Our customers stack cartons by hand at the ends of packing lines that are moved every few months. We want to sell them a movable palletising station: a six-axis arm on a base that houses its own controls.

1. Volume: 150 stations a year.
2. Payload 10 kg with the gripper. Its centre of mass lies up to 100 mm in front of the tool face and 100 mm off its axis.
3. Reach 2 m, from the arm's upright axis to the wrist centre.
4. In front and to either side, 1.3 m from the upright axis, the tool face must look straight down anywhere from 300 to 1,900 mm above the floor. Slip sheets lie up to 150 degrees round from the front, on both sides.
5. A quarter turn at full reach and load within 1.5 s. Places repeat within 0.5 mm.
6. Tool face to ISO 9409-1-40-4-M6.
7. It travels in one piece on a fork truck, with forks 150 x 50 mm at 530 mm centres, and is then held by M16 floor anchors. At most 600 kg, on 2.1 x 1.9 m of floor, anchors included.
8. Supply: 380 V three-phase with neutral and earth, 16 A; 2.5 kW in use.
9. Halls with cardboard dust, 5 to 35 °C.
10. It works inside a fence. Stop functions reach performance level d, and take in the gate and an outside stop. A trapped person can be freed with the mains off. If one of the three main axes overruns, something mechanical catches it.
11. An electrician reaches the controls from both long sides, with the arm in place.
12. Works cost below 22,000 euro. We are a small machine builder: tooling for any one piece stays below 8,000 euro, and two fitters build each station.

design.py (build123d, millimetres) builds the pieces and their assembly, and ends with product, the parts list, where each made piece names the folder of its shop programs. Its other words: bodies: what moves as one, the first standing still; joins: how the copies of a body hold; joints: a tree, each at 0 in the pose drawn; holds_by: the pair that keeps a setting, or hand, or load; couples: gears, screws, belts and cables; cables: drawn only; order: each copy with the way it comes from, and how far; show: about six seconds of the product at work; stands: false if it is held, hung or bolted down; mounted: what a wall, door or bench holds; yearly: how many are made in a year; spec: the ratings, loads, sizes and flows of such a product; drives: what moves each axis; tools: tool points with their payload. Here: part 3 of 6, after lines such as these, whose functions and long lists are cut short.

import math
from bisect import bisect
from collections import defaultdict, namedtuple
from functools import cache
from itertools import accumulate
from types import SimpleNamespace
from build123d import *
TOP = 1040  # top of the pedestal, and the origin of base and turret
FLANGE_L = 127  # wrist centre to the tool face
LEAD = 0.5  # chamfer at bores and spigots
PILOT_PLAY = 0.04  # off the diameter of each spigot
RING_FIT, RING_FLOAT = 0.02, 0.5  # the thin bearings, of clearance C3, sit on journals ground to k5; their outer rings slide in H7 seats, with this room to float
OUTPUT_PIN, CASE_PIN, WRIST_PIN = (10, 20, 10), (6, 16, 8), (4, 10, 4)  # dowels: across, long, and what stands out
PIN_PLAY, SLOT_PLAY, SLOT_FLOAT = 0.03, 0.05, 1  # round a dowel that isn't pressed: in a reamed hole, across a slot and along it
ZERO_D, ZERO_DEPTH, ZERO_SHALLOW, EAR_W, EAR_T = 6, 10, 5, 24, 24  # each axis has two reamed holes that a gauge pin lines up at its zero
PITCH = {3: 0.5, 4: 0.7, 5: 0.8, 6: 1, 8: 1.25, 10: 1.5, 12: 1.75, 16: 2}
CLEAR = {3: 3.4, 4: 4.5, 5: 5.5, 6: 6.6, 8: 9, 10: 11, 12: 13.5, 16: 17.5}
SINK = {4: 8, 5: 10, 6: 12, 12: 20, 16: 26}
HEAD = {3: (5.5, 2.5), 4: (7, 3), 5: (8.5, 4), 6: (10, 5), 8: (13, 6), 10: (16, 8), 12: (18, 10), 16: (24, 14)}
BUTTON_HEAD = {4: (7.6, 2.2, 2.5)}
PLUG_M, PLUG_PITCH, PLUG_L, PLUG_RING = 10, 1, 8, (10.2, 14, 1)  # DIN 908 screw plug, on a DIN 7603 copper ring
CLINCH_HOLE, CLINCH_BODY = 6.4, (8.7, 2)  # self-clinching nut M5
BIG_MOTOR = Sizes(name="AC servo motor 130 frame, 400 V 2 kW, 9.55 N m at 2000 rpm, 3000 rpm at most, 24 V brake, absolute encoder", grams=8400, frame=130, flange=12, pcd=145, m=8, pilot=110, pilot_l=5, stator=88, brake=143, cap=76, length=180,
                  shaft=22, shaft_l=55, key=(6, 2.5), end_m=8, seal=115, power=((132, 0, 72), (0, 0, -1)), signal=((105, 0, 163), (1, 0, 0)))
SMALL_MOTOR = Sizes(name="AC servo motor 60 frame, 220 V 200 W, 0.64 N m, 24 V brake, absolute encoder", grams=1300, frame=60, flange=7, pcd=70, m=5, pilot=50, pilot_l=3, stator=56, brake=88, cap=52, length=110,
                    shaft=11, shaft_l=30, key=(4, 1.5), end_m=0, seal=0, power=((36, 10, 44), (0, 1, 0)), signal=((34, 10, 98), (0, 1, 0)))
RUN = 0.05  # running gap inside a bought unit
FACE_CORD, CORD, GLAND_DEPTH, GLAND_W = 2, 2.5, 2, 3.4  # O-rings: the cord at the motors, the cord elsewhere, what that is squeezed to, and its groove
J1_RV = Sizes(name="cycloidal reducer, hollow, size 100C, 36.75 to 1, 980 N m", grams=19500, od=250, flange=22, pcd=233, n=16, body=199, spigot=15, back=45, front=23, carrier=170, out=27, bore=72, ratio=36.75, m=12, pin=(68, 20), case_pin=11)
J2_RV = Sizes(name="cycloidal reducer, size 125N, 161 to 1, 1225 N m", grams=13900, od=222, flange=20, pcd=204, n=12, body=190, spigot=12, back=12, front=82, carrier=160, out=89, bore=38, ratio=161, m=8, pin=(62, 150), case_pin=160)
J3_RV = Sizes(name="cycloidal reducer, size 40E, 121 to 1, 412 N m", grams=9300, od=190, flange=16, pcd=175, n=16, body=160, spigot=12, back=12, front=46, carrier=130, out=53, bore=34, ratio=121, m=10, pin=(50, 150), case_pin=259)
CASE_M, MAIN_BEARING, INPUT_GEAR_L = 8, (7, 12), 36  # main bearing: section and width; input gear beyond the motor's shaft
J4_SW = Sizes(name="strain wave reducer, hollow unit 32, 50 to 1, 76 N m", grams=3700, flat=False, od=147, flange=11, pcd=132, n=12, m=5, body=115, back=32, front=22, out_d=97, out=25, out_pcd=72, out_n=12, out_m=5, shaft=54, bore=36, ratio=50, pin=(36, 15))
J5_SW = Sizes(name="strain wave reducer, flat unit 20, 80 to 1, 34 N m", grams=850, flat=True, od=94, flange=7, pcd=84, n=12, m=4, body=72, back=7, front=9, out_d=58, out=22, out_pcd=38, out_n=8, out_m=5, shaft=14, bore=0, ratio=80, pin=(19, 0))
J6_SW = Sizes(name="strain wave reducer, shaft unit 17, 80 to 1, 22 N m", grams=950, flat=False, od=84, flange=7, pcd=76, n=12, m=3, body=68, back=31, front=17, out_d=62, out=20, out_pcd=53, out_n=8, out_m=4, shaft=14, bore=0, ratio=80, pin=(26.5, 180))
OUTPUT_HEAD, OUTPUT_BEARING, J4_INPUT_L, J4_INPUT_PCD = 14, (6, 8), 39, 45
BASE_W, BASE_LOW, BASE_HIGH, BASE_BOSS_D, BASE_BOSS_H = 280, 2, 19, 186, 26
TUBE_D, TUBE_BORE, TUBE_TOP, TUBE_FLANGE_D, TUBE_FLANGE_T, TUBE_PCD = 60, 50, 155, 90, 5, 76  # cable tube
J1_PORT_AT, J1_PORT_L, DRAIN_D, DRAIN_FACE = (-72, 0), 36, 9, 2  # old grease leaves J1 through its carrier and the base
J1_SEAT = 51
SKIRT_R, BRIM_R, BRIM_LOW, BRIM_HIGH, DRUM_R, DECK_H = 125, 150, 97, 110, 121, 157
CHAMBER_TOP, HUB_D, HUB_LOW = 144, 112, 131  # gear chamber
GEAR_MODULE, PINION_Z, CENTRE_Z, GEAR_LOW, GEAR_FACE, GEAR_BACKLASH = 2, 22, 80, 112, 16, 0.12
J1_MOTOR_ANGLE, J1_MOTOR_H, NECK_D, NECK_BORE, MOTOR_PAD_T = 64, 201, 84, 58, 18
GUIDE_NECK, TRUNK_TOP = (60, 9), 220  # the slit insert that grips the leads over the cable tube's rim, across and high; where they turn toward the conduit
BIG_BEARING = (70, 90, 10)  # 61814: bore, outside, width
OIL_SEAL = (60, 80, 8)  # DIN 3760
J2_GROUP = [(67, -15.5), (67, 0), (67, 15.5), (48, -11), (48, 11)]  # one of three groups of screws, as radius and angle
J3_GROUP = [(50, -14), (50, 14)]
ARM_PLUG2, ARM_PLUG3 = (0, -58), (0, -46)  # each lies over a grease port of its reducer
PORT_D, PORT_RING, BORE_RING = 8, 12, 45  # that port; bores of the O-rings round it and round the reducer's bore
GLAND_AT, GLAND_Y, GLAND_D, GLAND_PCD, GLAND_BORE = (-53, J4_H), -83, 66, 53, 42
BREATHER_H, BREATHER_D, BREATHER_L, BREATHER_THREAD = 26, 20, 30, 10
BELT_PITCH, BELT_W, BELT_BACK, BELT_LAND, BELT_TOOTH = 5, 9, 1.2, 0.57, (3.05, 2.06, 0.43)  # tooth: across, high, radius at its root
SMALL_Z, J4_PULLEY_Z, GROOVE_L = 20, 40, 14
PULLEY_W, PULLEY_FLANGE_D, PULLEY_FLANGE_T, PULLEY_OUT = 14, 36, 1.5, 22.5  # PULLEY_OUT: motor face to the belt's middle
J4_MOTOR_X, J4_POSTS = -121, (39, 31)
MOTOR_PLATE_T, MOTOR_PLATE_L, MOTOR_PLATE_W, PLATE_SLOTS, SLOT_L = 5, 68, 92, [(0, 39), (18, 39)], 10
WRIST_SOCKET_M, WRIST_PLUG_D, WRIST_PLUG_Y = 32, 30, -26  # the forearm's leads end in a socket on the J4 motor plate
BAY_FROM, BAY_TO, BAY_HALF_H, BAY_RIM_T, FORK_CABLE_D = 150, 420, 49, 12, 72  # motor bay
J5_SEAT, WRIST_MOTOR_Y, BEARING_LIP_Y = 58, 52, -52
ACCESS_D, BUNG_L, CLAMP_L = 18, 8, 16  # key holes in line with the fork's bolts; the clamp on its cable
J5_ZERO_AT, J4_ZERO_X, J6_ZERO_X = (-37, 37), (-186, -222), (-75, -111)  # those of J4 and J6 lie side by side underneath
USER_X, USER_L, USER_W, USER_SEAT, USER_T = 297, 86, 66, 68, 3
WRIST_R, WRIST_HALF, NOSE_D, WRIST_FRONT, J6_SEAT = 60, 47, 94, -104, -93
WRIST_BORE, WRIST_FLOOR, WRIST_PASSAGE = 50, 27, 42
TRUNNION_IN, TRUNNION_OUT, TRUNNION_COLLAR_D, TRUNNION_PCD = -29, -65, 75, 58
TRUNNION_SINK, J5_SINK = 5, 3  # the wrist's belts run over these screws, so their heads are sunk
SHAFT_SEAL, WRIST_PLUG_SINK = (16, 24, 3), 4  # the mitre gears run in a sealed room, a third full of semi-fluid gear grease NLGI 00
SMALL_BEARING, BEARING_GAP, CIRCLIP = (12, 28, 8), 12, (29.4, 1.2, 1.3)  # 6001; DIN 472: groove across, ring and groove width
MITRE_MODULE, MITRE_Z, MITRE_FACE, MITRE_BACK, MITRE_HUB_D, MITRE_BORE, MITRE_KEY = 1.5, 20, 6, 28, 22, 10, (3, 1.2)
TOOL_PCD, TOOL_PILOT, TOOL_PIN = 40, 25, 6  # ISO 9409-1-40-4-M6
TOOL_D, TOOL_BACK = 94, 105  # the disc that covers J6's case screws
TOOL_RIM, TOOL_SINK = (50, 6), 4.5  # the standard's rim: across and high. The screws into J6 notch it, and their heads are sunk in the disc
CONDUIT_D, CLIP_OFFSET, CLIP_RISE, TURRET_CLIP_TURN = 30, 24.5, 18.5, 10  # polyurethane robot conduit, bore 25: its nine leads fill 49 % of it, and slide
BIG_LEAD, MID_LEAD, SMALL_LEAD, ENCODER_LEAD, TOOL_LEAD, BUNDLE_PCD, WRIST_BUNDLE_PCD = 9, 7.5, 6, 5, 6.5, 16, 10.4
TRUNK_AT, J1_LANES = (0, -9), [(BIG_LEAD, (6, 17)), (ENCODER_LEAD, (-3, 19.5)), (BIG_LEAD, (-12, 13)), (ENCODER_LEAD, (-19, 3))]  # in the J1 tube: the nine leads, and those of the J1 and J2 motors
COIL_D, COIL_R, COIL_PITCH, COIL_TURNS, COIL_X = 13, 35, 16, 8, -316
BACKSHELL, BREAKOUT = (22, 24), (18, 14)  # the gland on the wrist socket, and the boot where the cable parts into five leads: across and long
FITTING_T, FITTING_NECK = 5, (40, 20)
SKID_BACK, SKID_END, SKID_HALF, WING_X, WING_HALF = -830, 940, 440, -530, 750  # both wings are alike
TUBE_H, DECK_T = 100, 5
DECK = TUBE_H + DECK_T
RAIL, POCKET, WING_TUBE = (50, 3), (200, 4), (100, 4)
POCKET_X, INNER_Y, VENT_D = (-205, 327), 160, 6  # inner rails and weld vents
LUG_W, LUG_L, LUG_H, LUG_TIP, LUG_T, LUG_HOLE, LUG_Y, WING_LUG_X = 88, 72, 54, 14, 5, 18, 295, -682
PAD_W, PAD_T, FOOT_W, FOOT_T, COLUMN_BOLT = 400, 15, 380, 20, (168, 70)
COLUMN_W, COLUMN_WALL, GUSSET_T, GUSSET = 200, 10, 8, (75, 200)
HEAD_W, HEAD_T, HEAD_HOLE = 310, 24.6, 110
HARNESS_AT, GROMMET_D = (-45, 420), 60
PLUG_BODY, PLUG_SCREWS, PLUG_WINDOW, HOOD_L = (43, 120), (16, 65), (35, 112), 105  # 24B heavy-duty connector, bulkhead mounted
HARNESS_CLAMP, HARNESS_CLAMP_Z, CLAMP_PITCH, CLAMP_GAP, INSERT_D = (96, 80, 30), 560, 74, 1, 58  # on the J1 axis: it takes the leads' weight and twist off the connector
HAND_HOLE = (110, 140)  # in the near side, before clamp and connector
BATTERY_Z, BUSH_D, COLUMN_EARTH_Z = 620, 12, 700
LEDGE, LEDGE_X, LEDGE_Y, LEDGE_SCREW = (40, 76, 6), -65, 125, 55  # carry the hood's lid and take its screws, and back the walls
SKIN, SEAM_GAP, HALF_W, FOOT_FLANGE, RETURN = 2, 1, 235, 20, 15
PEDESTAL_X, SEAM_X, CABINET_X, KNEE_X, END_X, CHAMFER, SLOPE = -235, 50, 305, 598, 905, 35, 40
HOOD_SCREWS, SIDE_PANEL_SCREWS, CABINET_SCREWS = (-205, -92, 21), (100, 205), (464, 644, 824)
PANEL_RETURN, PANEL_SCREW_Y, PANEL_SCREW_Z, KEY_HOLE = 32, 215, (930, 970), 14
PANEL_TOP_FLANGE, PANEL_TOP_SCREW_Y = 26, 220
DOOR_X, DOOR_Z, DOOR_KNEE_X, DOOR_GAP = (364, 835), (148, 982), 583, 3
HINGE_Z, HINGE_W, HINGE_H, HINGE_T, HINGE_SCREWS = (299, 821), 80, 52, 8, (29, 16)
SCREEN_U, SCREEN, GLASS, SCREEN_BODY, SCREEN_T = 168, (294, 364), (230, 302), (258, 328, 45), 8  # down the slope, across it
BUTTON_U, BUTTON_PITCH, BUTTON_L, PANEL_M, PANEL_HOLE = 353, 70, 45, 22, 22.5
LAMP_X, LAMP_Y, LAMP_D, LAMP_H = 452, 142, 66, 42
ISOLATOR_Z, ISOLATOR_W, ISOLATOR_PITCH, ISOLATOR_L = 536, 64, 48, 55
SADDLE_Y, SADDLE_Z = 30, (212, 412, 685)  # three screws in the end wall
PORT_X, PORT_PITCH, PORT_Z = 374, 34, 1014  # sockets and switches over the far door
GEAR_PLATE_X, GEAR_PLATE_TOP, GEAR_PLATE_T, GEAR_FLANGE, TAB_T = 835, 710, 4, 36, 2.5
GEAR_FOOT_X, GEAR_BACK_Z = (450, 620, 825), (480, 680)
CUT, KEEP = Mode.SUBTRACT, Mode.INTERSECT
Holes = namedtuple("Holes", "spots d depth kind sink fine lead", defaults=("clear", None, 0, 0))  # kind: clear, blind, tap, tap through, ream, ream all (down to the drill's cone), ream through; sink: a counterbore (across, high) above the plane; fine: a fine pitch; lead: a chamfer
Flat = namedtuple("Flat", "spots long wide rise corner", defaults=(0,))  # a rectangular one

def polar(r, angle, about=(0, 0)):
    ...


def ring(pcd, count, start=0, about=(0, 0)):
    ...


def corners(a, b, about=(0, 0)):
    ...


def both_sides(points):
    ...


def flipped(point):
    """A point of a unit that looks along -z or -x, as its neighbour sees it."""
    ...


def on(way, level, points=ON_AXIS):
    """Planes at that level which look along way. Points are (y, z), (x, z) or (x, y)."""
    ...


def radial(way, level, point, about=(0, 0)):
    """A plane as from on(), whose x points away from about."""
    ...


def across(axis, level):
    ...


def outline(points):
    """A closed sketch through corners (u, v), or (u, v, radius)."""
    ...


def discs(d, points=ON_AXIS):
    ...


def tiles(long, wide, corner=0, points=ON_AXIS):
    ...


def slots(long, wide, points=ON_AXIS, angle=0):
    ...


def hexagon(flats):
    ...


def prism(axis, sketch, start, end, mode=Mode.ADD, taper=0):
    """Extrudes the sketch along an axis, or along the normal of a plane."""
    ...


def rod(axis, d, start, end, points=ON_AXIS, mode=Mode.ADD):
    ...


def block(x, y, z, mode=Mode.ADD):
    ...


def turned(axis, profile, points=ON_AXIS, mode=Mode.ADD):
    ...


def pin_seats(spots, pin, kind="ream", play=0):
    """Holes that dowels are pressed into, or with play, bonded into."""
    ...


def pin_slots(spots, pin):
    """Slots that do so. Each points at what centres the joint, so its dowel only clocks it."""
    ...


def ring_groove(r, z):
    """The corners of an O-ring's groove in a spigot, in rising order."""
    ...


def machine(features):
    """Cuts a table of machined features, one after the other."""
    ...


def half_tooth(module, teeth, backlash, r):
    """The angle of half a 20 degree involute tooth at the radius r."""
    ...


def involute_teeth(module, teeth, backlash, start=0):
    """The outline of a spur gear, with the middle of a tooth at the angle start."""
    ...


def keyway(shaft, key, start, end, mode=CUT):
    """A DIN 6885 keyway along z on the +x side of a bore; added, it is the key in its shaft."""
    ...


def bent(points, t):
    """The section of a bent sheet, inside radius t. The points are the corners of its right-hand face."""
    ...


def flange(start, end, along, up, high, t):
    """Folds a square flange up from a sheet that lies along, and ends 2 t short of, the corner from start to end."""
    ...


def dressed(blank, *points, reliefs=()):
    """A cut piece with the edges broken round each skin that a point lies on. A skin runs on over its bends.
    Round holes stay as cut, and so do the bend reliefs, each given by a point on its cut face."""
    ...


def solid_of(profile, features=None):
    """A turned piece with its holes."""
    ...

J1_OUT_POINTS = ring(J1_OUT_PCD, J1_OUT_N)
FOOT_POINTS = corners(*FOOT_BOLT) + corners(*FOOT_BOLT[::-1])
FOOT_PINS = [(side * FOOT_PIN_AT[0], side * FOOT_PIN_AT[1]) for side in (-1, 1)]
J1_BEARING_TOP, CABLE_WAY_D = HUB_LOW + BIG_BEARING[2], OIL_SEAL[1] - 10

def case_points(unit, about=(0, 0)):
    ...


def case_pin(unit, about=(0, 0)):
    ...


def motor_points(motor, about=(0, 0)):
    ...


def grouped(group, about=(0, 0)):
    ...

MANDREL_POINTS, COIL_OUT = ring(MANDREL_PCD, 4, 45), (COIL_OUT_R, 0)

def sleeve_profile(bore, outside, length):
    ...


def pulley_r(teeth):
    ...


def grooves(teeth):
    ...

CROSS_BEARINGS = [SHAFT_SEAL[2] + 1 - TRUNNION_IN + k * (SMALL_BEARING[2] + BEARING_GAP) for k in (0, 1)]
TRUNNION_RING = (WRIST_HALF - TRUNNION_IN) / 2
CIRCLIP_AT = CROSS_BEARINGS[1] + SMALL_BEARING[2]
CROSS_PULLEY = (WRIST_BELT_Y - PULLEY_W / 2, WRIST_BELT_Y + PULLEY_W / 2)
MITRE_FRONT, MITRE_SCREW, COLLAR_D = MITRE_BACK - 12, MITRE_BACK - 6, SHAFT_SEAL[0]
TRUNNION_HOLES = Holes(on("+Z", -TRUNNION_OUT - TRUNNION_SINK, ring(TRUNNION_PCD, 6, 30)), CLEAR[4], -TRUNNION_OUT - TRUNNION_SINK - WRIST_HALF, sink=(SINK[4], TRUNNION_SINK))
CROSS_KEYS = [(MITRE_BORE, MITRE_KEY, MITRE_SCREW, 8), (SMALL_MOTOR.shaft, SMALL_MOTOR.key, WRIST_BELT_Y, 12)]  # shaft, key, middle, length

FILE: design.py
def spacer_profile(length):
    """A sleeve on the cross shaft, which bears on the inner rings."""
    bore, r = (SMALL_BEARING[0] + 0.1) / 2, COLLAR_D / 2
    return [(bore + LEAD, 0), (r, 0), (r, length), (bore + LEAD, length), (bore, length - LEAD), (bore, LEAD)]


BEARING_SPACER, PULLEY_SPACER = spacer_profile(BEARING_GAP), spacer_profile(CROSS_PULLEY[0] - CIRCLIP_AT)


def trunnion_profile(stock=0):
    """stock: on the diameter of the journal, before it is ground."""
    spigot, journal, seat, seal, start, end = (WRIST_BORE - PILOT_PLAY) / 2, (BIG_BEARING[0] + RING_FIT + stock) / 2, SMALL_BEARING[1] / 2, SHAFT_SEAL[1] / 2, -TRUNNION_IN, -TRUNNION_OUT
    return [(seal + LEAD, start), (spigot - LEAD, start), (spigot, start + LEAD), (spigot, WRIST_HALF), (TRUNNION_COLLAR_D / 2, WRIST_HALF), (TRUNNION_COLLAR_D / 2, -BEARING_LIP_Y), (journal, -BEARING_LIP_Y),
            (journal, end - LEAD), (journal - LEAD, end), (seat + LEAD, end), (seat, end - LEAD), (seat, CROSS_BEARINGS[0]), (seal, CROSS_BEARINGS[0]), (seal, start + LEAD)]


def make_trunnion():
    with BuildPart() as trunnion:
        turned("Z", trunnion_profile())
        turned("Z", ring_groove(WRIST_BORE / 2, TRUNNION_RING), mode=CUT)
        rod("Z", CIRCLIP[0], CIRCLIP_AT, CIRCLIP_AT + CIRCLIP[2], mode=CUT)
        machine({"screws": TRUNNION_HOLES})
    return trunnion.part


def cross_shaft_profile(stock=0):
    """stock: on the diameters of the bearings' seat and of the collar, before they are ground. The seal runs on the collar, which is hardened."""
    gear, seat, pulley, step, end = (MITRE_BORE - PILOT_PLAY) / 2, (SMALL_BEARING[0] + stock) / 2, (SMALL_MOTOR.shaft - PILOT_PLAY) / 2, CROSS_PULLEY[0] - 1, CROSS_PULLEY[1] + 1
    collar = (COLLAR_D + stock) / 2
    return [(0, MITRE_FRONT), (gear - LEAD, MITRE_FRONT), (gear, MITRE_FRONT + LEAD), (gear, MITRE_BACK), (collar - LEAD, MITRE_BACK), (collar, MITRE_BACK + LEAD), (collar, CROSS_BEARINGS[0]),
            (seat, CROSS_BEARINGS[0]), (seat, step - LEAD), (pulley, step), (pulley, end - LEAD), (pulley - LEAD, end), (0, end)]


def key_floor(shaft, key):
    return shaft / 2 + key[1] - key[0]


def make_cross_shaft():
    with BuildPart() as shaft:
        turned("Z", cross_shaft_profile())
        for d, key, middle, length in CROSS_KEYS:
            prism("X", slots(length, key[0], [(0, middle)], 90), key_floor(d, key), d, CUT)
    return shaft.part


def make_bearing_spacer():
    return solid_of(BEARING_SPACER)


def make_pulley_spacer():
    return solid_of(PULLEY_SPACER)


# The tool flange is built along z, outward from the wrist centre. Its face is ISO 9409-1-40-4-M6.
J6_OUT, TOOL_SHOULDER = J6_SW.out - J6_SEAT, FLANGE_L - TOOL_RIM[1]
TOOL_CUTS = {
    "output screws": Holes(on("+Z", TOOL_SHOULDER - TOOL_SINK, ring(J6_SW.out_pcd, J6_SW.out_n, 22.5)), CLEAR[4], TOOL_SHOULDER - TOOL_SINK - J6_OUT, sink=(SINK[4], TOOL_SINK + TOOL_RIM[1] + 1)),
    "tool screws": Holes(on("+Z", FLANGE_L, ring(TOOL_PCD, 4, 45)), 6, FLANGE_L - J6_OUT, "tap through"),
    "tool pin": Holes(on("+Z", FLANGE_L, [(TOOL_PCD / 2, 0)]), TOOL_PIN, 7, "ream"),
    "output pin": pin_slots([radial("-Z", J6_OUT, polar(*J6_SW.pin))], WRIST_PIN),
    "zero hole": Holes(on("+Y", TOOL_D / 2, [(0, -J6_ZERO_X[1])]), ZERO_D, ZERO_SHALLOW, "ream all"),
}


def tool_flange_profile():
    r, rim, relief, seat, pilot = TOOL_D / 2, TOOL_RIM[0] / 2, J6_SW.body / 2 + 1, J6_SW.out_d / 2, TOOL_PILOT / 2
    return [(relief, TOOL_BACK), (r - 1, TOOL_BACK), (r, TOOL_BACK + 1), (r, TOOL_SHOULDER - 3), (r - 3, TOOL_SHOULDER), (rim, TOOL_SHOULDER), (rim, FLANGE_L - LEAD), (rim - LEAD, FLANGE_L), (pilot + LEAD, FLANGE_L), (pilot, FLANGE_L - LEAD), (pilot, FLANGE_L - 6),
            (10, FLANGE_L - 6), (10, J6_OUT), (seat, J6_OUT), (seat, J6_OUT - 2 + LEAD), (seat + LEAD, J6_OUT - 2), (relief, J6_OUT - 2)]


def make_tool_flange():
    return solid_of(tool_flange_profile(), TOOL_CUTS)


# ---------------------------------------------------------------- Standard parts
@cache
def socket_screw(d, length):  # ISO 4762
    (across_head, key), tip = HEAD[d], 0.5 * PITCH[d]
    with BuildPart() as screw:
        turned("Z", [(0, -length), (d / 2 - tip, -length), (d / 2, tip - length), (d / 2, 0), (across_head / 2, 0), (across_head / 2, 0.9 * d), (across_head / 2 - 0.1 * d, d), (0, d)])
        prism("Z", hexagon(key), 0.45 * d, d, CUT)
    return screw.part


@cache
def button_screw(d, length):  # ISO 7380
    (across_head, high, key), tip = BUTTON_HEAD[d], 0.5 * PITCH[d]
    with BuildPart() as screw:
        turned("Z", [(0, -length), (d / 2 - tip, -length), (d / 2, tip - length), (d / 2, 0), (across_head / 2, 0), (across_head / 2, 0.15 * high), (0.45 * across_head, 0.4 * high), (0.22 * across_head, high), (0, high)])
        prism("Z", hexagon(key), 0.4 * high, high, CUT)
    return screw.part


@cache
def set_screw(d, length):  # ISO 4026
    with BuildPart() as screw:
        turned("Z", [(0, -length), (0.39 * d, -length), (d / 2, 0.12 * d - length), (d / 2, 0), (0, 0)])
        prism("Z", hexagon(d / 2), -1.9, 0, CUT)
    return screw.part


@cache
def dowel(d, length):  # ISO 2338
    return solid_of([(0, 0), (0.4 * d, 0), (d / 2, 0.1 * d), (d / 2, length - 0.1 * d), (0.4 * d, length), (0, length)])


@cache
def nut(d, flats, high):
    with BuildPart() as piece:
        prism("Z", hexagon(flats), 0, high)
        rod("Z", d, 0, high, mode=CUT)
    return piece.part


@cache
def washer(size):
    return solid_of(sleeve_profile(*size))


@cache
def clinch_nut():
    (body, high), shank = CLINCH_BODY, 0.9
    return solid_of([(2.5, -shank), (CLINCH_HOLE / 2, -shank), (CLINCH_HOLE / 2, 0), (body / 2, 0), (body / 2, high), (2.5, high)])


@cache
def standoff(d, flats, high, stud):
    with BuildPart() as piece:
        prism("Z", hexagon(flats), 0, high)
        rod("Z", d, -stud, 0)
        rod("Z", d, high - 2.2 * d, high, mode=CUT)
    return piece.part


@cache
def grease_plug():  # DIN 908
    with BuildPart() as plug:
        turned("Z", [(0, -PLUG_L), (PLUG_M / 2, -PLUG_L), (PLUG_M / 2, 0), (PLUG_M / 2 + 2, 0), (PLUG_M / 2 + 2, 3), (0, 3)])
        prism("Z", hexagon(5), -2, 3, CUT)
    return plug.part


def breather():
    with BuildPart() as vent:
        turned("Z", [(0, -BREATHER_THREAD), (PLUG_M / 2, -BREATHER_THREAD), (PLUG_M / 2, 10), (BREATHER_D / 2, 10), (BREATHER_D / 2, BREATHER_L, 2), (0, BREATHER_L)])
        prism("Z", hexagon(17), 0, 8)
    return vent.part


@cache
def o_ring(bore, cord):
    with BuildPart() as seal:
        Torus((bore + cord) / 2, cord / 2)
    return seal.part


def oil_seal():
    lip, r, wide = OIL_SEAL[0] / 2, OIL_SEAL[1] / 2, OIL_SEAL[2]
    return solid_of([(r, 0), (r, wide), (lip + 1.5, wide), (lip - 0.2, 2), (lip + 1.5, 0.5), (lip + 3, 1), (lip + 3, wide - 2), (r - 2, wide - 2), (r - 2, 0)])


def shaft_seal():
    lip, r, wide = SHAFT_SEAL[0] / 2, SHAFT_SEAL[1] / 2, SHAFT_SEAL[2]
    return solid_of([(r, 0), (r, wide), (lip + 1, wide), (lip - 0.2, 1), (lip + 1, 0.5), (lip + 2, wide - 1), (r - 1, wide - 1), (r - 1, 0)])


@cache
def bung():
    r = ACCESS_D / 2 + 0.2
    return solid_of([(0, 0), (r - 1, 0), (r, 1), (r, BUNG_L), (r - 3, BUNG_L), (r - 3, 3), (0, 3)])


def lead_clamp():
    return solid_of([(0, 0), (FORK_CABLE_D / 2 + 0.5, 0), (FORK_CABLE_D / 2 + 0.5, CLAMP_L), (0, CLAMP_L)], {"cable": Holes(on("+Z", CLAMP_L, [COIL_OUT]), COIL_D, CLAMP_L)})

def harness_holes(top, depth):
    """The bores of a slit insert, closed on the leads in the J1 tube."""
    return {point: Holes(on("+Z", top, [point]), d, depth) for d, point in [(BUNDLE_PCD + TOOL_LEAD, TRUNK_AT), *J1_LANES]}


def lead_guide():
    """In the turret's frame: it stands in the cable way over the tube's rim, and a band squeezes its neck onto the leads."""
    r, clear, neck, deck = CABLE_WAY_D / 2 + 0.4, TUBE_D / 2 + 1.5, GUIDE_NECK[0] / 2, DECK_H + 2
    top = deck + 2 + GUIDE_NECK[1]
    profile = [(clear, deck - 6), (r, deck - 6), (r, deck), (r + 4, deck), (r + 4, deck + 2), (neck, deck + 2), (neck, top), (0, top), (0, TUBE_TOP + 1), (clear, TUBE_TOP + 1)]
    return solid_of(profile, harness_holes(top, top - TUBE_TOP))


def guide_band():
    bore, wide = GUIDE_NECK[0] - 1, GUIDE_NECK[1]
    with BuildPart() as band:
        block((-10, 10), (0, bore / 2 + 10), (0, wide))
        rod("X", 8, 0, -18, [(bore / 2 + 5, wide / 2)])
        rod("Z", bore + 1.6, 0, wide)
        rod("Z", bore, 0, wide, mode=CUT)
    return band.part


@cache
def clamp_half():
    """The two halves stand a gap apart, so that their screws squeeze the insert."""
    wide, deep, high = HARNESS_CLAMP
    with BuildPart() as half:
        block((-wide / 2, wide / 2), (CLAMP_GAP / 2, deep / 2), (-high / 2, high / 2))
        rod("Z", INSERT_D - CLAMP_GAP, -high, high, mode=CUT)
        rod("Y", CLEAR[6], 0, deep, [(side * CLAMP_PITCH / 2, 0) for side in (-1, 1)], CUT)
    return half.part


def clamp_insert():
    high = HARNESS_CLAMP[2]
    return solid_of([(0, -high / 2), (INSERT_D / 2, -high / 2), (INSERT_D / 2, high / 2), (0, high / 2)], harness_holes(high / 2, high))


def wrist_socket():
    """It passes through its plate from behind. The gland on its back grips the spiral cable's sheath."""
    r, back, (shell, long) = WRIST_SOCKET_M / 2, -MOTOR_PLATE_T, BACKSHELL
    gland = [(0, back - 3), (COIL_D / 2, back - 3), (COIL_D / 2, back - 3 - long), (shell / 2, back - 3 - long, 2), (shell / 2, back - 3)]
    return solid_of([*gland, (r + 3, back - 3), (r + 3, back), (r, back), (r, 7), (r - 2, 7), (r - 2, 20), (0, 20)])


def wrist_plug():
    """Angled toward the conduit's fitting."""
    r, level, bend = WRIST_SOCKET_M / 2, GLAND_AT[0] - J4_MOTOR_X, WRIST_PLUG_D / 2 + 3
    with BuildPart() as plug:
        turned("Z", [(r - 2, 8), (r + 2, 8), (r + 2, 28), (WRIST_PLUG_D / 2, 30), (WRIST_PLUG_D / 2, level - bend), (0, level - bend), (0, 20), (r - 2, 20)])
        revolve(across("Z", level - bend) * discs(WRIST_PLUG_D), Axis((-bend, 0, level - bend), (0, -1, 0)), 90)
        rod("X", WRIST_PLUG_D, -bend, WRIST_PLUG_Y, [(0, level)])
    return plug.part


@cache
def bearing_ring(size, outer):
    """One ring of a ball bearing; the outer one holds the shields, and the balls that run in the inner one's groove."""
    bore, outside, wide = size
    split, shield, ball = bore / 2 + 0.16 * (outside - bore), outside / 2 - 0.14 * (outside - bore), 0.28 * (outside - bore)
    with BuildPart() as piece:
        if outer:
            turned("Z", [(split + RUN, 0.3), (shield, 0.3), (shield, 0), (outside / 2, 0), (outside / 2, wide), (shield, wide), (shield, wide - 0.3), (split + RUN, wide - 0.3)])
        else:
            turned("Z", sleeve_profile(bore, 2 * split, wide))
        with Locations((0, 0, wide / 2)):
            Torus((bore + outside) / 4, ball / 2 - RUN * outer, mode=Mode.ADD if outer else CUT)
    return piece.part


def circlip():  # DIN 472
    with BuildPart() as clip:
        turned("Z", sleeve_profile(CIRCLIP[0] - 5.8, CIRCLIP[0], CIRCLIP[1]))
        block((0, CIRCLIP[0]), (-3, 3), (0, CIRCLIP[1]), CUT)
    return clip.part


@cache
def parallel_key(wide, length):  # DIN 6885 A
    with BuildPart() as key:
        prism("X", slots(length, wide, angle=90), 0, wide)
    return key.part


@cache
def p_clip():
    """The screw stands at the origin; the conduit runs along y."""
    centre = [(-CLIP_OFFSET, CLIP_RISE)]
    with BuildPart() as clip:
        rod("Y", 2 * CLIP_RISE, -7.5, 7.5, centre)
        block((-CLIP_OFFSET, 7.5), (-7.5, 7.5), (0, 2))
        rod("Y", CONDUIT_D, -7.5, 7.5, centre, CUT)
        rod("Z", CLEAR[6], 0, 2, mode=CUT)
    return clip.part


def conduit_fitting():
    neck, high = FITTING_NECK
    profile = [(CONDUIT_D / 2, 0), (GLAND_D / 2, 0), (GLAND_D / 2, FITTING_T - 1), (GLAND_D / 2 - 1, FITTING_T), (neck / 2 + 2, FITTING_T), (neck / 2, high, 2), (CONDUIT_D / 2, high)]
    return solid_of(profile, {"screws": Holes(on("+Z", FITTING_T, ring(GLAND_PCD, 4, 45)), CLEAR[4], FITTING_T)})


@cache
def panel_socket(d):
    with BuildPart() as socket:
        prism("Z", hexagon(d + 4), 0, 3)
        rod("Z", d, -USER_T - 9, 0.3 * d + 5)
        rod("Z", d - 3, 3, 0.3 * d + 5, mode=CUT)
    return socket.part


# ---------------------------------------------------------------- Servo motors
def small_plug(lead, root):
    (x, y, z), way = lead
    middle = Vector(x, y, z) - Vector(way) * 10
    half_y, half_z = (10, 8) if way[1] else (8, 10)
    block((root, x + 5), (middle.Y - half_y, middle.Y + half_y), (middle.Z - half_z, middle.Z + half_z))


@cache
def motor_stator(m):
    notch = HEAD[m.m][0] + 4
    reach = m.pcd / math.sqrt(8) - notch / 2 + m.frame / 4
    with BuildPart() as stator:
        prism("Z", tiles(m.frame, m.frame, m.frame / 11), 0, m.flange)
        with BuildSketch(Plane.XY.offset(m.flange)):
            RectangleRounded(m.frame - 1, m.frame - 1, 3)
            add(tiles(m.frame / 2, m.frame / 2, notch / 2, corners(reach, reach)), mode=CUT)
            with PolarLocations(m.frame / 2, 4):
                with GridLocations(0, m.frame / 5, 1, 3):
                    Rectangle(m.frame / 20, m.frame / 16, mode=CUT)
        extrude(amount=m.stator - m.flange)
        r = (m.pilot - PILOT_PLAY) / 2
        turned("Z", [(0, -m.pilot_l), (r - LEAD, -m.pilot_l), (r, LEAD - m.pilot_l), (r, 0), (0, 0)])
        if m is not BIG_MOTOR:
            small_plug(m.power, m.frame / 2 - 3)
        rod("Z", m.shaft + 6 + 2 * RUN, -m.pilot_l, m.flange, mode=CUT)
        rod("Z", m.frame / 2 + 1, m.flange, m.stator, mode=CUT)
        rod("Z", CLEAR[m.m], 0, m.flange, motor_points(m), CUT)
        if m.seal:
            turned("Z", sleeve_profile(m.seal - 0.4, m.seal + 2.5 * FACE_CORD, 0.8 * FACE_CORD), mode=CUT)
    return stator.part


@cache
def motor_rotor(m):
    shaft, journal, core, shoulder = (m.shaft - PILOT_PLAY) / 2, m.shaft / 2 + 3, m.frame / 4, -m.pilot_l - 1
    with BuildPart() as rotor:
        turned("Z", [(0, -m.shaft_l), (shaft - LEAD, -m.shaft_l), (shaft, LEAD - m.shaft_l), (shaft, shoulder), (journal, shoulder), (journal, m.flange + RUN), (core, m.flange + RUN),
                     (core, m.stator - RUN), (journal, m.stator - RUN), (journal, m.brake), (4, m.brake), (4, m.brake + 10), (0, m.brake + 10)])
        keyway(m.shaft, m.key, 1 - m.shaft_l, shoulder - 5, Mode.ADD)
        if m.end_m:
            machine({"end": shaft_end(m)})
    return rotor.part


def shaft_end(m):
    return Holes(on("-Z", -m.shaft_l), m.end_m, 2.5 * m.end_m, "tap through")


@cache
def motor_brake(m):
    r = m.frame / 2 - 2
    with BuildPart() as brake:
        turned("Z", [(m.shaft / 2 + 3 + RUN, m.stator), (r, m.stator), (r, m.brake, m.frame / 20), (m.shaft / 2 + 3 + RUN, m.brake)])
        if m is BIG_MOTOR:  # cooling flutes, terminal box and the angled power plug
            (x, _, z), bend = m.power[0], 20
            level = m.stator + 19
            rod("Z", 5, m.stator + 8, m.brake, ring(2 * r + 1, 24, 7.5), CUT)
            block((r - 12, r + 9), (-19, 19), (m.stator, level + 19))
            rod("X", 30, r, x - bend, [(0, level)])
            revolve(across("X", x - bend) * discs(33, [(0, level)]), Axis((x - bend, 0, level - bend), (0, 1, 0)), 90)
            rod("Z", 26, z, level - bend, [(x, 0)])
    return brake.part


@cache
def motor_encoder(m):
    with BuildPart() as encoder:
        turned("Z", [(6, m.brake), (m.cap / 2, m.brake), (m.cap / 2, m.length, 4), (0, m.length), (0, m.brake + 12), (6, m.brake + 12)])
        if m is BIG_MOTOR:
            x, _, z = m.signal[0]
            block((m.cap / 2 - 8, m.cap / 2 + 10), (-13, 13), (z - 13, z + 12))
            rod("X", 14, m.cap / 2, x, [(0, z)])
            rod("X", 19, x - 45, x - 6, [(0, z)])
        else:
            small_plug(m.signal, m.cap / 2 - 8)
    return encoder.part


# ---------------------------------------------------------------- Reducers; their teeth stay undrawn
def carrier_holes(u):
    points = J1_OUT_POINTS if u is J1_RV else grouped(J2_GROUP if u is J2_RV else J3_GROUP)
    return Holes(on("+Z", u.out, points), u.m, 2 * u.m + 2, "tap through")


def output_pin_seat(u):
    spots = on("+Z", u.out, [polar(*u.pin)])
    return pin_seats(spots, OUTPUT_PIN) if u in (J1_RV, J2_RV, J3_RV) else pin_seats(spots, WRIST_PIN, play=PIN_PLAY)


def case_pin_seat(u):
    return pin_seats(on("-Z", 0, [case_pin(u)]), CASE_PIN)


def main_bearing_levels(u):
    return 8 - u.back, u.out - 12 - MAIN_BEARING[1]


def cycloid_case(u):
    r, spigot, seat, (rear, front) = u.body / 2, (u.body - PILOT_PLAY) / 2, u.carrier / 2 + 0.2, main_bearing_levels(u)
    tail = [(r - 5, -u.back), (r - 5, -u.spigot)] if u.back > u.spigot else []
    pins = [(seat, front), (seat - 4, front), (seat - 4, rear + MAIN_BEARING[1]), (seat, rear + MAIN_BEARING[1])]
    profile = [(seat, -u.back), *tail, (spigot - LEAD, -u.spigot), (spigot, LEAD - u.spigot), *ring_groove(spigot, -u.spigot / 2), (spigot, 0), (u.od / 2, 0), (u.od / 2, u.flange - 1), (u.od / 2 - 1, u.flange),
               (r, u.flange), (r, u.front), (seat, u.front), *pins]
    return solid_of(profile, {"screws": Holes(on("+Z", u.flange, case_points(u)), CLEAR[CASE_M], u.flange), "pin": case_pin_seat(u)})


def cycloid_carrier(u):
    r, neck, (rear, front) = (u.carrier - PILOT_PLAY) / 2, u.carrier / 2 - MAIN_BEARING[0], main_bearing_levels(u)
    shoulder = front + MAIN_BEARING[1] + RUN
    profile = [(u.bore / 2, -u.back), (r, -u.back), (r, rear - RUN), (neck, rear - RUN), (neck, shoulder), (r, shoulder), (r, u.out - LEAD), (r - LEAD, u.out), (u.bore / 2, u.out)]
    if u is J1_RV:  # the port opens between the main bearings
        ports = {"port": Holes(on("+Z", u.out, [J1_PORT_AT]), PORT_D, J1_PORT_L, "blind"), "mouth": Holes(on("-X", -r, [(0, u.out - J1_PORT_L + PORT_D / 2)]), PORT_D - 2, r + J1_PORT_AT[0])}
    else:
        ports = {"port": Holes(on("+Z", u.out, [ARM_PLUG2 if u is J2_RV else ARM_PLUG3]), PORT_D, u.out + u.back)}
    return solid_of(profile, {"screws": carrier_holes(u), "pin": output_pin_seat(u)} | ports)


@cache
def main_bearing(u):
    return solid_of(sleeve_profile(u.carrier - 2 * (MAIN_BEARING[0] - RUN), u.carrier + 0.4, MAIN_BEARING[1]))


def input_gear(u, m):
    """In its motor's frame: keyed to the shaft, and drawn against its end by one screw."""
    hub, top, end = u.bore / 2 - 1, -m.pilot_l - 2, -m.shaft_l - INPUT_GEAR_L
    with BuildPart() as gear:
        turned("Z", [(m.shaft / 2, top), (hub, top), (hub, -m.shaft_l - 10), (hub - 5, -m.shaft_l - 15), (hub - 5, end), (CLEAR[m.end_m] / 2, end), (CLEAR[m.end_m] / 2, -m.shaft_l), (m.shaft / 2, -m.shaft_l)])
        keyway(m.shaft, m.key, -m.shaft_l, top)
    return gear.part


def centre_gear():
    """In the turret's frame. Its upper journal runs in the turret's bearing."""
    bore, journal, carrier_top, top = TUBE_D / 2 + 1, (BIG_BEARING[0] + RING_FIT) / 2, J1_SEAT + J1_RV.back + RUN, GEAR_LOW + GEAR_FACE
    start = J1_MOTOR_ANGLE + ((J1_MOTOR_ANGLE + 180) * PINION_Z + 180) / CENTRE_Z
    with BuildPart() as gear:
        prism("Z", involute_teeth(GEAR_MODULE, CENTRE_Z, GEAR_BACKLASH, start), GEAR_LOW, top)
        turned("Z", [(0, carrier_top - 20), (J1_RV.bore / 2 - RUN, carrier_top - 20), (J1_RV.bore / 2 - RUN, carrier_top), (42, carrier_top), (42, GEAR_LOW), (37.5, top), (37.5, HUB_LOW),
                     (journal, HUB_LOW), (journal, J1_BEARING_TOP - LEAD), (journal - LEAD, J1_BEARING_TOP), (0, J1_BEARING_TOP)])
        rod("Z", 2 * bore, 0, J1_BEARING_TOP, mode=CUT)
    return gear.part


def wave_holes(u):
    return Holes(on("+Z", u.out, ring(u.out_pcd, u.out_n, 0 if u.bore else 22.5)), u.out_m, OUTPUT_HEAD - 2, "tap through")


POST_HOLES = Holes(on("-Z", -J4_SW.back, corners(*J4_POSTS)), 5, 9, "tap through")
J4_INPUT_HOLES = Holes(on("-Z", -J4_INPUT_L, ring(J4_INPUT_PCD, 4, 45)), 4, 10, "tap through")


J5_RING_Z, J6_RING_Z = J5_SW.out - 5, 5 - J6_SW.back  # O-rings on the two spigots that close the mitre gears' room


def wave_levels(u):
    """The floor of the housing, and the back of the output bearing."""
    bearing = u.out - OUTPUT_HEAD - OUTPUT_BEARING[1]
    return min(10 - u.back, bearing - 3), bearing


def case_holes(u):
    if getattr(u, "flat", False):
        return Holes(on("-Z", J5_SINK - u.flange, case_points(u)), CLEAR[u.m], u.flange - J5_SINK, sink=(SINK[u.m], J5_SINK))
    return Holes(on("+Z", u.flange, case_points(u)), CLEAR[u.m], u.flange)


def wave_housing(u):
    r, bore, journal, floor = (u.body - PILOT_PLAY) / 2, u.out_d / 2 + 0.2, u.shaft / 2 + RUN, wave_levels(u)[0]
    low, high = (-u.flange, 0) if u.flat else (0, u.flange)
    tail = [] if u.flat else [(r - LEAD, -u.back), (r, LEAD - u.back), *(ring_groove(r, J6_RING_Z) if u is J6_SW else []), (r, 0)]
    profile = [(journal, -u.back), *tail, (u.od / 2, low), (u.od / 2, high), (r, high), (r, u.front - LEAD), (r - LEAD, u.front), (bore, u.front), (bore, floor), (journal, floor)]
    return solid_of(profile, {"screws": case_holes(u)} | ({"posts": POST_HOLES} if u.bore else {}))


def wave_output(u):
    """The output flange with its flexspline."""
    r, neck, (floor, bearing) = (u.out_d - PILOT_PLAY) / 2, u.out_d / 2 - OUTPUT_BEARING[0], wave_levels(u)
    head, cup = u.out - OUTPUT_HEAD + RUN, [] if u.flat else [(neck, floor + 1), (neck, bearing - 2)]
    hole = u.bore / 2 + 4 + RUN if u.bore else 0
    profile = [(neck - 2, floor + 1), *cup, (r, bearing - 2), (r, bearing - RUN), (neck, bearing - RUN), (neck, head), (r, head), *(ring_groove(r, J5_RING_Z) if u is J5_SW else []),
               (r, u.out - LEAD), (r - LEAD, u.out), (hole, u.out), (hole, head - 2), (neck - 2, head - 2)]
    return solid_of(profile, {"screws": wave_holes(u), "pin": output_pin_seat(u)})


def wave_bearing(u):
    return solid_of(sleeve_profile(u.out_d - 2 * (OUTPUT_BEARING[0] - RUN), u.out_d + 0.4, OUTPUT_BEARING[1]))


def wave_input(u, shoulder, end, shaft=0, key=None):
    """The wave generator on its shaft: hollow with a hub, or with a keyed end from shoulder to end."""
    cam, floor, journal = u.out_d / 2 - OUTPUT_BEARING[0] - 2.2, wave_levels(u)[0] + RUN, (u.shaft - PILOT_PLAY) / 2
    with BuildPart() as generator:
        turned("Z", [(0, shoulder), (journal, shoulder), (journal, floor), (cam, floor), (cam, floor + 8), (0, floor + 8)])
        rod("Z", u.shaft + 6, -u.back - 1, -u.back - RUN)
        if u.bore:
            rod("Z", u.bore + 8, floor, u.out - 1)
            rod("Z", u.bore, end, u.out, mode=CUT)
            machine({"screws": J4_INPUT_HOLES})
        else:
            rod("Z", shaft - PILOT_PLAY, end, shoulder)
            keyway(shaft, key, end + 1, shoulder - 1, Mode.ADD)
    return generator.part


# ---------------------------------------------------------------- Belts, pulleys and mitre gears
def grub_hole(shaft, key, r, z=0):
    return Holes(on("+X", r, [(0, z)]), 4, r - shaft / 2 - key[1], "tap through")


PULLEY_GRUB = grub_hole(SMALL_MOTOR.shaft, SMALL_MOTOR.key, pulley_r(SMALL_Z))
MITRE_GRUB = grub_hole(MITRE_BORE, MITRE_KEY, MITRE_HUB_D / 2, MITRE_SCREW)


@cache
def small_pulley():
    inner = PULLEY_W / 2 - PULLEY_FLANGE_T
    with BuildPart() as pulley:
        rod("Z", 2 * pulley_r(SMALL_Z), -inner, inner)
        prism("Z", grooves(SMALL_Z), -inner, inner, CUT)
        for side in (-1, 1):
            rod("Z", PULLEY_FLANGE_D, side * inner, side * PULLEY_W / 2)
        rod("Z", SMALL_MOTOR.shaft, -PULLEY_W, PULLEY_W, mode=CUT)
        keyway(SMALL_MOTOR.shaft, SMALL_MOTOR.key, -PULLEY_W, PULLEY_W)
        machine({"set screw": PULLEY_GRUB})
    return pulley.part


def timing_belt(length, centres, teeth=SMALL_Z):
    """Round a pulley of that many teeth at the origin, and a small one on +x."""
    r1, r2 = pulley_r(teeth) + BELT_LAND, pulley_r(SMALL_Z) + BELT_LAND
    lean = math.asin((r1 - r2) / centres)
    wrap, span = r1 * (math.pi / 2 + lean), centres * math.cos(lean)

    def point(s, out):  # s along the pitch line from -x, out of it
        if s < wrap:
            return -(r1 + out) * math.cos(s / r1), (r1 + out) * math.sin(s / r1)
        if s < wrap + span:
            return (r1 + out) * math.sin(lean) + (s - wrap) * math.cos(lean), (r1 + out) * math.cos(lean) - (s - wrap) * math.sin(lean)
        return polar(r2 + out, math.degrees(math.pi / 2 - lean - (s - wrap - span) / r2), (centres, 0))

    # A tooth is three arcs, given as distances along the belt and below its land
    (r, high, root), count = (BELT_TOOTH[0] / 2, *BELT_TOOTH[1:]), length // BELT_PITCH // 2
    foot = (math.sqrt((r + root) ** 2 - (high - r - root) ** 2), root)
    half = [polar(root, angle, foot) for angle in (180 - math.degrees(math.asin((high - r - root) / (r + root))), 225, 270)]
    tooth = [(-u, deep) for u, deep in half[::-1]] + [(0, high)] + half
    upper = [[point((k + 0.5) * BELT_PITCH + u, -BELT_LAND - deep) for u, deep in tooth] for k in range(count)]
    teeth_ = upper + [[flipped(p) for p in each[::-1]] for each in upper[::-1]]
    inside = [edge for each, after in zip(teeth_, teeth_[1:] + teeth_[:1]) for edge in (*[Edge.make_three_point_arc(*each[k:k + 3]) for k in (0, 2, 4)], Edge.make_line(each[-1], after[0]))]
    a, b = point(wrap, BELT_BACK), point(wrap + span, BELT_BACK)
    with BuildPart() as belt:
        with BuildSketch():
            with BuildLine():
                Line(a, b)
                ThreePointArc(b, (centres + r2 + BELT_BACK, 0), (b[0], -b[1]))
                Line((b[0], -b[1]), (a[0], -a[1]))
                ThreePointArc((a[0], -a[1]), (-r1 - BELT_BACK, 0), a)
            make_face()
            add(Face(Wire(inside)), mode=CUT)
        extrude(amount=BELT_W / 2, both=True)
    return belt.part


@cache
def mitre_gear():
    """The cone's apex is the origin."""
    pitch_r, slant = MITRE_MODULE * MITRE_Z / 2, math.sqrt(0.5)
    virtual, near = pitch_r / slant, 1 - MITRE_FACE * slant / pitch_r
    back_cone = lambda h, size=1: ((pitch_r + h * slant) * size, (pitch_r - h * slant) * size)
    heights = [h * MITRE_MODULE for h in (-1.25, -0.7, 0, 0.6, 1.2)]
    gap = [((virtual + h) * math.radians(180 * slant / MITRE_Z - half_tooth(MITRE_MODULE, MITRE_Z / slant, GEAR_BACKLASH, virtual + h)), h) for h in heights]
    gap += [(-w, h) for w, h in gap[::-1]]
    sections = [Face(Wire.make_polygon([(back_cone(h, size)[0], w * size, back_cone(h, size)[1]) for w, h in gap])) for size in (near - 0.1, 1.1)]
    with BuildPart() as room:
        loft(sections, ruled=True)
    front, back = back_cone(-2 * MITRE_MODULE, near), back_cone(-2 * MITRE_MODULE)
    with BuildPart() as gear:
        turned("Z", [(MITRE_BORE / 2, front[1]), front, back_cone(MITRE_MODULE, near), back_cone(MITRE_MODULE), back, (MITRE_HUB_D / 2, back[1]), (MITRE_HUB_D / 2, MITRE_BACK), (MITRE_BORE / 2, MITRE_BACK)])
        with PolarLocations(0, MITRE_Z):
            add(room.part, mode=CUT)
        keyway(MITRE_BORE, MITRE_KEY, 0, MITRE_BACK)
        machine({"set screw": MITRE_GRUB})
    return gear.part


# ---------------------------------------------------------------- Skid
Tube = namedtuple("Tube", "section length mitres", defaults=((0, 0),))  # along x about its middle; a mitre shortens the +y side
POCKET_EDGES = [x + side * POCKET[0] / 2 for x in POCKET_X for side in (-1, 1)]
WING_TUBE_X = SKID_BACK + WING_TUBE[0]
WING_TUBE_CUT = Tube(WING_TUBE, 2 * WING_HALF)
POCKET_CUT = Tube(POCKET, 2 * SKID_HALF)
CROSS_RAIL = Tube(RAIL, 2 * WING_HALF - RAIL[0], (45, 45))
END_RAIL = Tube(RAIL, 2 * SKID_HALF - RAIL[0], (45, 45))
WING_RAIL = Tube(RAIL, WING_X - WING_TUBE_X - RAIL[0] / 2, (0, 45))
CORNER_RAIL = Tube(RAIL, SKID_END - POCKET_EDGES[3] - RAIL[0] / 2, (0, 45))
SHORT_RAIL = Tube(RAIL, POCKET_EDGES[0] - WING_X)
MIDDLE_RAIL = Tube(RAIL, POCKET_EDGES[2] - POCKET_EDGES[1])
INNER_RAIL = Tube(RAIL, SKID_END - RAIL[0] - POCKET_EDGES[3])
WELD_VENT = Holes(on("+Y", RAIL[0] / 2), VENT_D, RAIL[1])


def box_section(wide, high, wall):
    with BuildSketch() as section:
        RectangleRounded(wide, high, 2 * wall)
        RectangleRounded(wide - 2 * wall, high - 2 * wall, wall, mode=CUT)
    return section.sketch


@cache
def skid_tube(tube):
    (wide, wall), half = tube.section, tube.length / 2
    start, end = [wide * math.tan(math.radians(mitre)) for mitre in tube.mitres]
    with BuildPart() as piece:
        prism("X", box_section(wide, TUBE_H, wall), -half - wide, half + wide)
        prism("Z", outline([(-half - start, -wide), (half + end, -wide), (half - end, wide), (start - half, wide)]), -TUBE_H, TUBE_H, KEEP)
        if tube.section == RAIL:
            machine({"vent": WELD_VENT})
    return piece.part


def open_tube(tube):
    """Both its mouths lie open to the hand."""
    wide, wall = tube.section
    return dressed(skid_tube(tube), *[(end * tube.length / 2, (wide - wall) / 2, 0) for end in (-1, 1)])


def make_wing_tube():
    return open_tube(WING_TUBE_CUT)


def make_fork_pocket():
    return open_tube(POCKET_CUT)


def make_cross_rail():
    return skid_tube(CROSS_RAIL)


def make_end_rail():
    return skid_tube(END_RAIL)


def make_wing_rail():
    return skid_tube(WING_RAIL)


def make_corner_rail():
    return skid_tube(CORNER_RAIL)


def make_short_rail():
    return skid_tube(SHORT_RAIL)


def make_middle_rail():
    return skid_tube(MIDDLE_RAIL)


def make_inner_rail():
    return skid_tube(INNER_RAIL)


COLUMN_POINTS = corners(*COLUMN_BOLT) + corners(*COLUMN_BOLT[::-1])
FLANGE_Y = HALF_W - SKIN + FOOT_FLANGE - 6
PANEL_X = (SEAM_X + SEAM_GAP / 2 + CABINET_X) / 2
HOOD_POINTS = both_sides([(x, FLANGE_Y) for x in HOOD_SCREWS])
PANEL_POINTS = [(PANEL_X - side * (x - PANEL_X), side * FLANGE_Y) for side in (-1, 1) for x in SIDE_PANEL_SCREWS]
CABINET_POINTS = both_sides([(x, FLANGE_Y) for x in CABINET_SCREWS])
GEAR_FOOT_POINTS = [(x, GEAR_FLANGE - 8) for x in GEAR_FOOT_X]
DECK_TAPS = Holes(on("+Z", DECK_T, HOOD_POINTS + PANEL_POINTS + CABINET_POINTS + GEAR_FOOT_POINTS), 4, DECK_T, "tap through")


@cache
def deck_blank():
    half = [(SKID_BACK, WING_HALF, 3), (WING_X, WING_HALF, 3), (WING_X, SKID_HALF, 3), (SKID_END, SKID_HALF, 3)]
    with BuildPart() as deck:
        prism("Z", outline(half + [(x, -y, r) for x, y, r in half[::-1]]), 0, DECK_T)
        rod("Z", CLEAR[12], 0, DECK_T, COLUMN_POINTS, CUT)
        machine({"screws": DECK_TAPS})
    return deck.part


def make_deck():
    return dressed(deck_blank(), (0, 0, 0), (0, 0, DECK_T))


@cache
def make_anchor_lug():
    with BuildPart() as lug:
        prism("X", bent([(-LUG_W / 2, LUG_H), (-LUG_W / 2, 0), (LUG_W / 2, 0), (LUG_W / 2, LUG_H)], LUG_T), 0, LUG_L)
        prism("Y", outline([(8, LUG_H), (LUG_L, LUG_TIP), (LUG_L, LUG_H)]), -LUG_W, LUG_W, CUT)
        rod("Z", LUG_HOLE, 0, LUG_T, [(LUG_L - 28, 0)], CUT)
    return lug.part


# ---------------------------------------------------------------- Column
COLUMN_LOW, COLUMN_HIGH = DECK + PAD_T + FOOT_T, TOP + BASE_LOW - HEAD_T
PAD_TAPS = Holes(on("+Z", PAD_T, COLUMN_POINTS), 12, PAD_T, "tap through")
HEAD_TAPS = Holes(on("+Z", HEAD_T, FOOT_POINTS), 16, HEAD_T, "tap through")
HEAD_PINS = pin_seats(on("+Z", HEAD_T, FOOT_PINS), OUTPUT_PIN, "ream all")
LEDGE_TAP = Holes(on("+Z", LEDGE[2], [(0, LEDGE_SCREW)]), 4, LEDGE[2], "tap through")
PLUG_SPOT, BATTERY_SPOT = (HARNESS_AT[0], HARNESS_AT[1] - COLUMN_LOW), (0, BATTERY_Z - COLUMN_LOW)
CLAMP_POINTS = [(side * CLAMP_PITCH / 2, HARNESS_CLAMP_Z - COLUMN_LOW) for side in (-1, 1)]
CLAMP_POST_L = COLUMN_W / 2 - COLUMN_WALL - HARNESS_CLAMP[1] / 2
COLUMN_CUTS = {
    "hand hole": Flat(on("-Y", COLUMN_WALL + 1 - COLUMN_W / 2, [(0, HARNESS_CLAMP_Z - COLUMN_LOW - 20)]), *HAND_HOLE, COLUMN_WALL + 1, 30),
    "clamp posts": Holes(on("+Y", COLUMN_W / 2, CLAMP_POINTS), 6, COLUMN_WALL, "tap through"),
    "plug window": Flat(on("+X", COLUMN_W / 2 - COLUMN_WALL - 1, [PLUG_SPOT]), *PLUG_WINDOW, COLUMN_WALL + 1, 5),
    "plug screws": Holes(on("+X", COLUMN_W / 2, corners(*PLUG_SCREWS, PLUG_SPOT)), 4, COLUMN_WALL, "tap through"),
    "battery lead": Holes(on("-X", -COLUMN_W / 2, [BATTERY_SPOT]), BUSH_D, COLUMN_WALL),
    "battery screws": Holes(on("-X", -COLUMN_W / 2, [(y, BATTERY_SPOT[1]) for y in (-30, 30)]), 4, COLUMN_WALL, "tap through"),
}


def make_column_pad():
    with BuildPart() as pad:
        prism("Z", tiles(PAD_W, PAD_W, 10), 0, PAD_T)
        rod("Z", COLUMN_W, 0, PAD_T, mode=CUT)
        machine({"bolts": PAD_TAPS})
    return pad.part


def make_column_foot():
    with BuildPart() as foot:
        prism("Z", tiles(FOOT_W, FOOT_W, 10), 0, FOOT_T)
        rod("Z", HEAD_HOLE, 0, FOOT_T, mode=CUT)
        rod("Z", CLEAR[12] + 1, 0, FOOT_T, COLUMN_POINTS, CUT)
    return foot.part


def make_column():
    with BuildPart() as column:
        prism("Z", box_section(COLUMN_W, COLUMN_W, COLUMN_WALL), 0, COLUMN_HIGH - COLUMN_LOW)
        machine(COLUMN_CUTS)
    return column.part


@cache
def make_gusset():
    wide, high = GUSSET
    with BuildPart() as gusset:
        prism("Y", outline([(14, 0), (wide, 0), (wide, 15), (15, high), (0, high), (0, 14)]), -GUSSET_T / 2, GUSSET_T / 2)
    return gusset.part


@cache
def mounting_plate_blank():
    with BuildPart() as plate:
        prism("Z", tiles(HEAD_W, HEAD_W, 10), 0, HEAD_T)
        rod("Z", HEAD_HOLE, 0, HEAD_T, mode=CUT)
        machine({"bolts": HEAD_TAPS, "pins": HEAD_PINS})
    return plate.part


def make_mounting_plate():
    return dressed(mounting_plate_blank(), (HEAD_HOLE, 0, HEAD_T))


@cache
def make_ledge():
    wide, long, t = LEDGE
    with BuildPart() as ledge:
        prism("Z", outline([(-wide / 2, 0), (wide / 2, 0), (wide / 2, long, 8), (-wide / 2, long, 8)]), 0, t)
        machine({"screw": LEDGE_TAP})
    return ledge.part


# ---------------------------------------------------------------- Pedestal hoods
WALL_LOW, WALL_TOP = DECK + 2 * SKIN, TOP - SKIN
HOOD_FLANGE_X, HOOD_END, PANEL_HALF = PEDESTAL_X + 14, SEAM_X - SEAM_GAP / 2, CABINET_X - PANEL_X
HOOD_LID_POINTS = both_sides([(LEDGE_X, HEAD_W / 2 + LEDGE_SCREW), (-HEAD_W / 2 - LEDGE_SCREW, LEDGE_Y)])
PANEL_LID_POINTS = both_sides([(PANEL_X, PANEL_TOP_SCREW_Y)])
PANEL_TAP = Holes(on("+Z", WALL_TOP, [(0, -PANEL_TOP_SCREW_Y)]), 4, SKIN, "tap through")


def foot_flange(start, end, side, screws):
    """The outward flange by which a wall is screwed to the deck."""
    y = side * (HALF_W - SKIN)
    flange((start, y, DECK), (end, y, DECK), (0, 0, 1), (0, side, 0), FOOT_FLANGE, SKIN)
    rod("Z", CLEAR[4], DECK, DECK + SKIN, [(x, side * FLANGE_Y) for x in screws], CUT)


@cache
def hood_wall_blank():
    with BuildPart() as wall:
        prism("Z", bent([(HOOD_END, HALF_W), (PEDESTAL_X, HALF_W), (PEDESTAL_X, -HALF_W), (HOOD_END, -HALF_W)], SKIN), WALL_LOW, WALL_TOP)
        block((PEDESTAL_X, PEDESTAL_X + SKIN), (8 - HALF_W, HALF_W - 8), (DECK, WALL_LOW))
        for side in (-1, 1):
            foot_flange(HOOD_FLANGE_X, HOOD_END, side, HOOD_SCREWS)
    return wall.part


def make_hood_wall():
    return dressed(hood_wall_blank(), (PEDESTAL_X, 0, TOP / 2), reliefs=[(HOOD_FLANGE_X, side * FLANGE_Y, DECK + SKIN / 2) for side in (-1, 1)])


def lid(start, end, corner, screws):
    with BuildPart() as piece:
        prism("Z", outline([(start, -HALF_W, corner), (end, -HALF_W), (end, HALF_W), (start, HALF_W, corner)]), 0, SKIN)
        prism("Z", tiles(HEAD_W + 3, HEAD_W + 3, 11), 0, SKIN, CUT)
        rod("Z", CLEAR[4], 0, SKIN, screws, CUT)
    return piece.part


def hood_lid_blank():
    return lid(PEDESTAL_X, HOOD_END, 2 * SKIN, HOOD_LID_POINTS)


def make_hood_lid():
    return dressed(hood_lid_blank(), (0, HALF_W - 20, SKIN))


def panel_lid_blank():
    return lid(PANEL_X - PANEL_HALF, PANEL_X + PANEL_HALF, 0, PANEL_LID_POINTS)

def make_panel_lid():
    return dressed(panel_lid_blank(), *[(PANEL_X, HALF_W - 20, z) for z in (0, SKIN)])


@cache
def side_panel_blank():
    """It serves both sides: a screw holds one return to the cabinet, and its key passes through the other."""
    inner = PANEL_RETURN - HALF_W
    with BuildPart() as panel:
        prism("Z", bent([(-PANEL_HALF, inner), (-PANEL_HALF, -HALF_W), (PANEL_HALF, -HALF_W), (PANEL_HALF, inner)], SKIN), WALL_LOW, WALL_TOP - 2 * SKIN)
        for end, z in zip((1, -1), PANEL_SCREW_Z):
            rod("X", CLEAR[5] + 0.5, 0, end * PANEL_HALF, [(-PANEL_SCREW_Y, z)], CUT)
            rod("X", KEY_HOLE, 0, -end * PANEL_HALF, [(-PANEL_SCREW_Y, z)], CUT)
        foot_flange(10 - PANEL_HALF, PANEL_HALF - 10, -1, [x - PANEL_X for x in SIDE_PANEL_SCREWS])
        flange((10 - PANEL_HALF, -HALF_W, WALL_TOP), (PANEL_HALF - 10, -HALF_W, WALL_TOP), (0, 0, -1), (0, 1, 0), PANEL_TOP_FLANGE, SKIN)
        machine({"lid": PANEL_TAP})
    return panel.part


@cache
def make_side_panel():
    ends = [(end * (PANEL_HALF - SKIN / 2), -PANEL_SCREW_Y, z) for end in (-1, 1) for z in (WALL_LOW, WALL_TOP - 2 * SKIN)]
    return dressed(side_panel_blank(), (0, -HALF_W, TOP / 2), reliefs=ends)


# ---------------------------------------------------------------- Cabinet
FALL = math.tan(math.radians(SLOPE))
DESK = Plane((KNEE_X, 0, TOP), x_dir=(1, 0, -FALL), z_dir=(FALL, 0, 1))
DESK_L, CORNER_X = math.hypot(1, FALL) * (END_X - KNEE_X), END_X - CHAMFER
DOOR_POINTS = [(DOOR_X[0], DOOR_Z[0]), (DOOR_X[1], DOOR_Z[0]), (DOOR_X[1], DOOR_Z[1] - (DOOR_X[1] - DOOR_KNEE_X) * FALL), (DOOR_KNEE_X, DOOR_Z[1]), (DOOR_X[0], DOOR_Z[1])]
SCREEN_POINTS = corners(SCREEN[0] / 2 - 9, SCREEN[1] / 4) + corners(SCREEN[0] / 4, SCREEN[1] / 2 - 9)
BUTTON_POINTS = [(BUTTON_U, k * BUTTON_PITCH) for k in range(-2, 3)]
PORT_POINTS = [(PORT_X + k * PORT_PITCH, PORT_Z) for k in range(7)]
LAMP_POINTS = both_sides([(LAMP_X, LAMP_Y)])
ISOLATOR_POINTS = corners(ISOLATOR_PITCH / 2, ISOLATOR_PITCH / 2)
SADDLE_POINTS = [(SADDLE_Y, z) for z in SADDLE_Z]
BACK_POINTS = [(GEAR_FLANGE - 8, z) for z in GEAR_BACK_Z]
CLINCH_POINTS = [(side * PANEL_SCREW_Y, z) for side, z in zip((-1, 1), PANEL_SCREW_Z)]


def under_desk(x):
    return TOP - (x - KNEE_X) * FALL - SKIN * math.hypot(1, FALL)


def hinge_points(leaf):
    """leaf: -1 on the wall, 1 on the door."""
    return [(DOOR_X[0] + leaf * HINGE_SCREWS[0], z + end * HINGE_SCREWS[1]) for z in HINGE_Z for end in (-1, 1)]
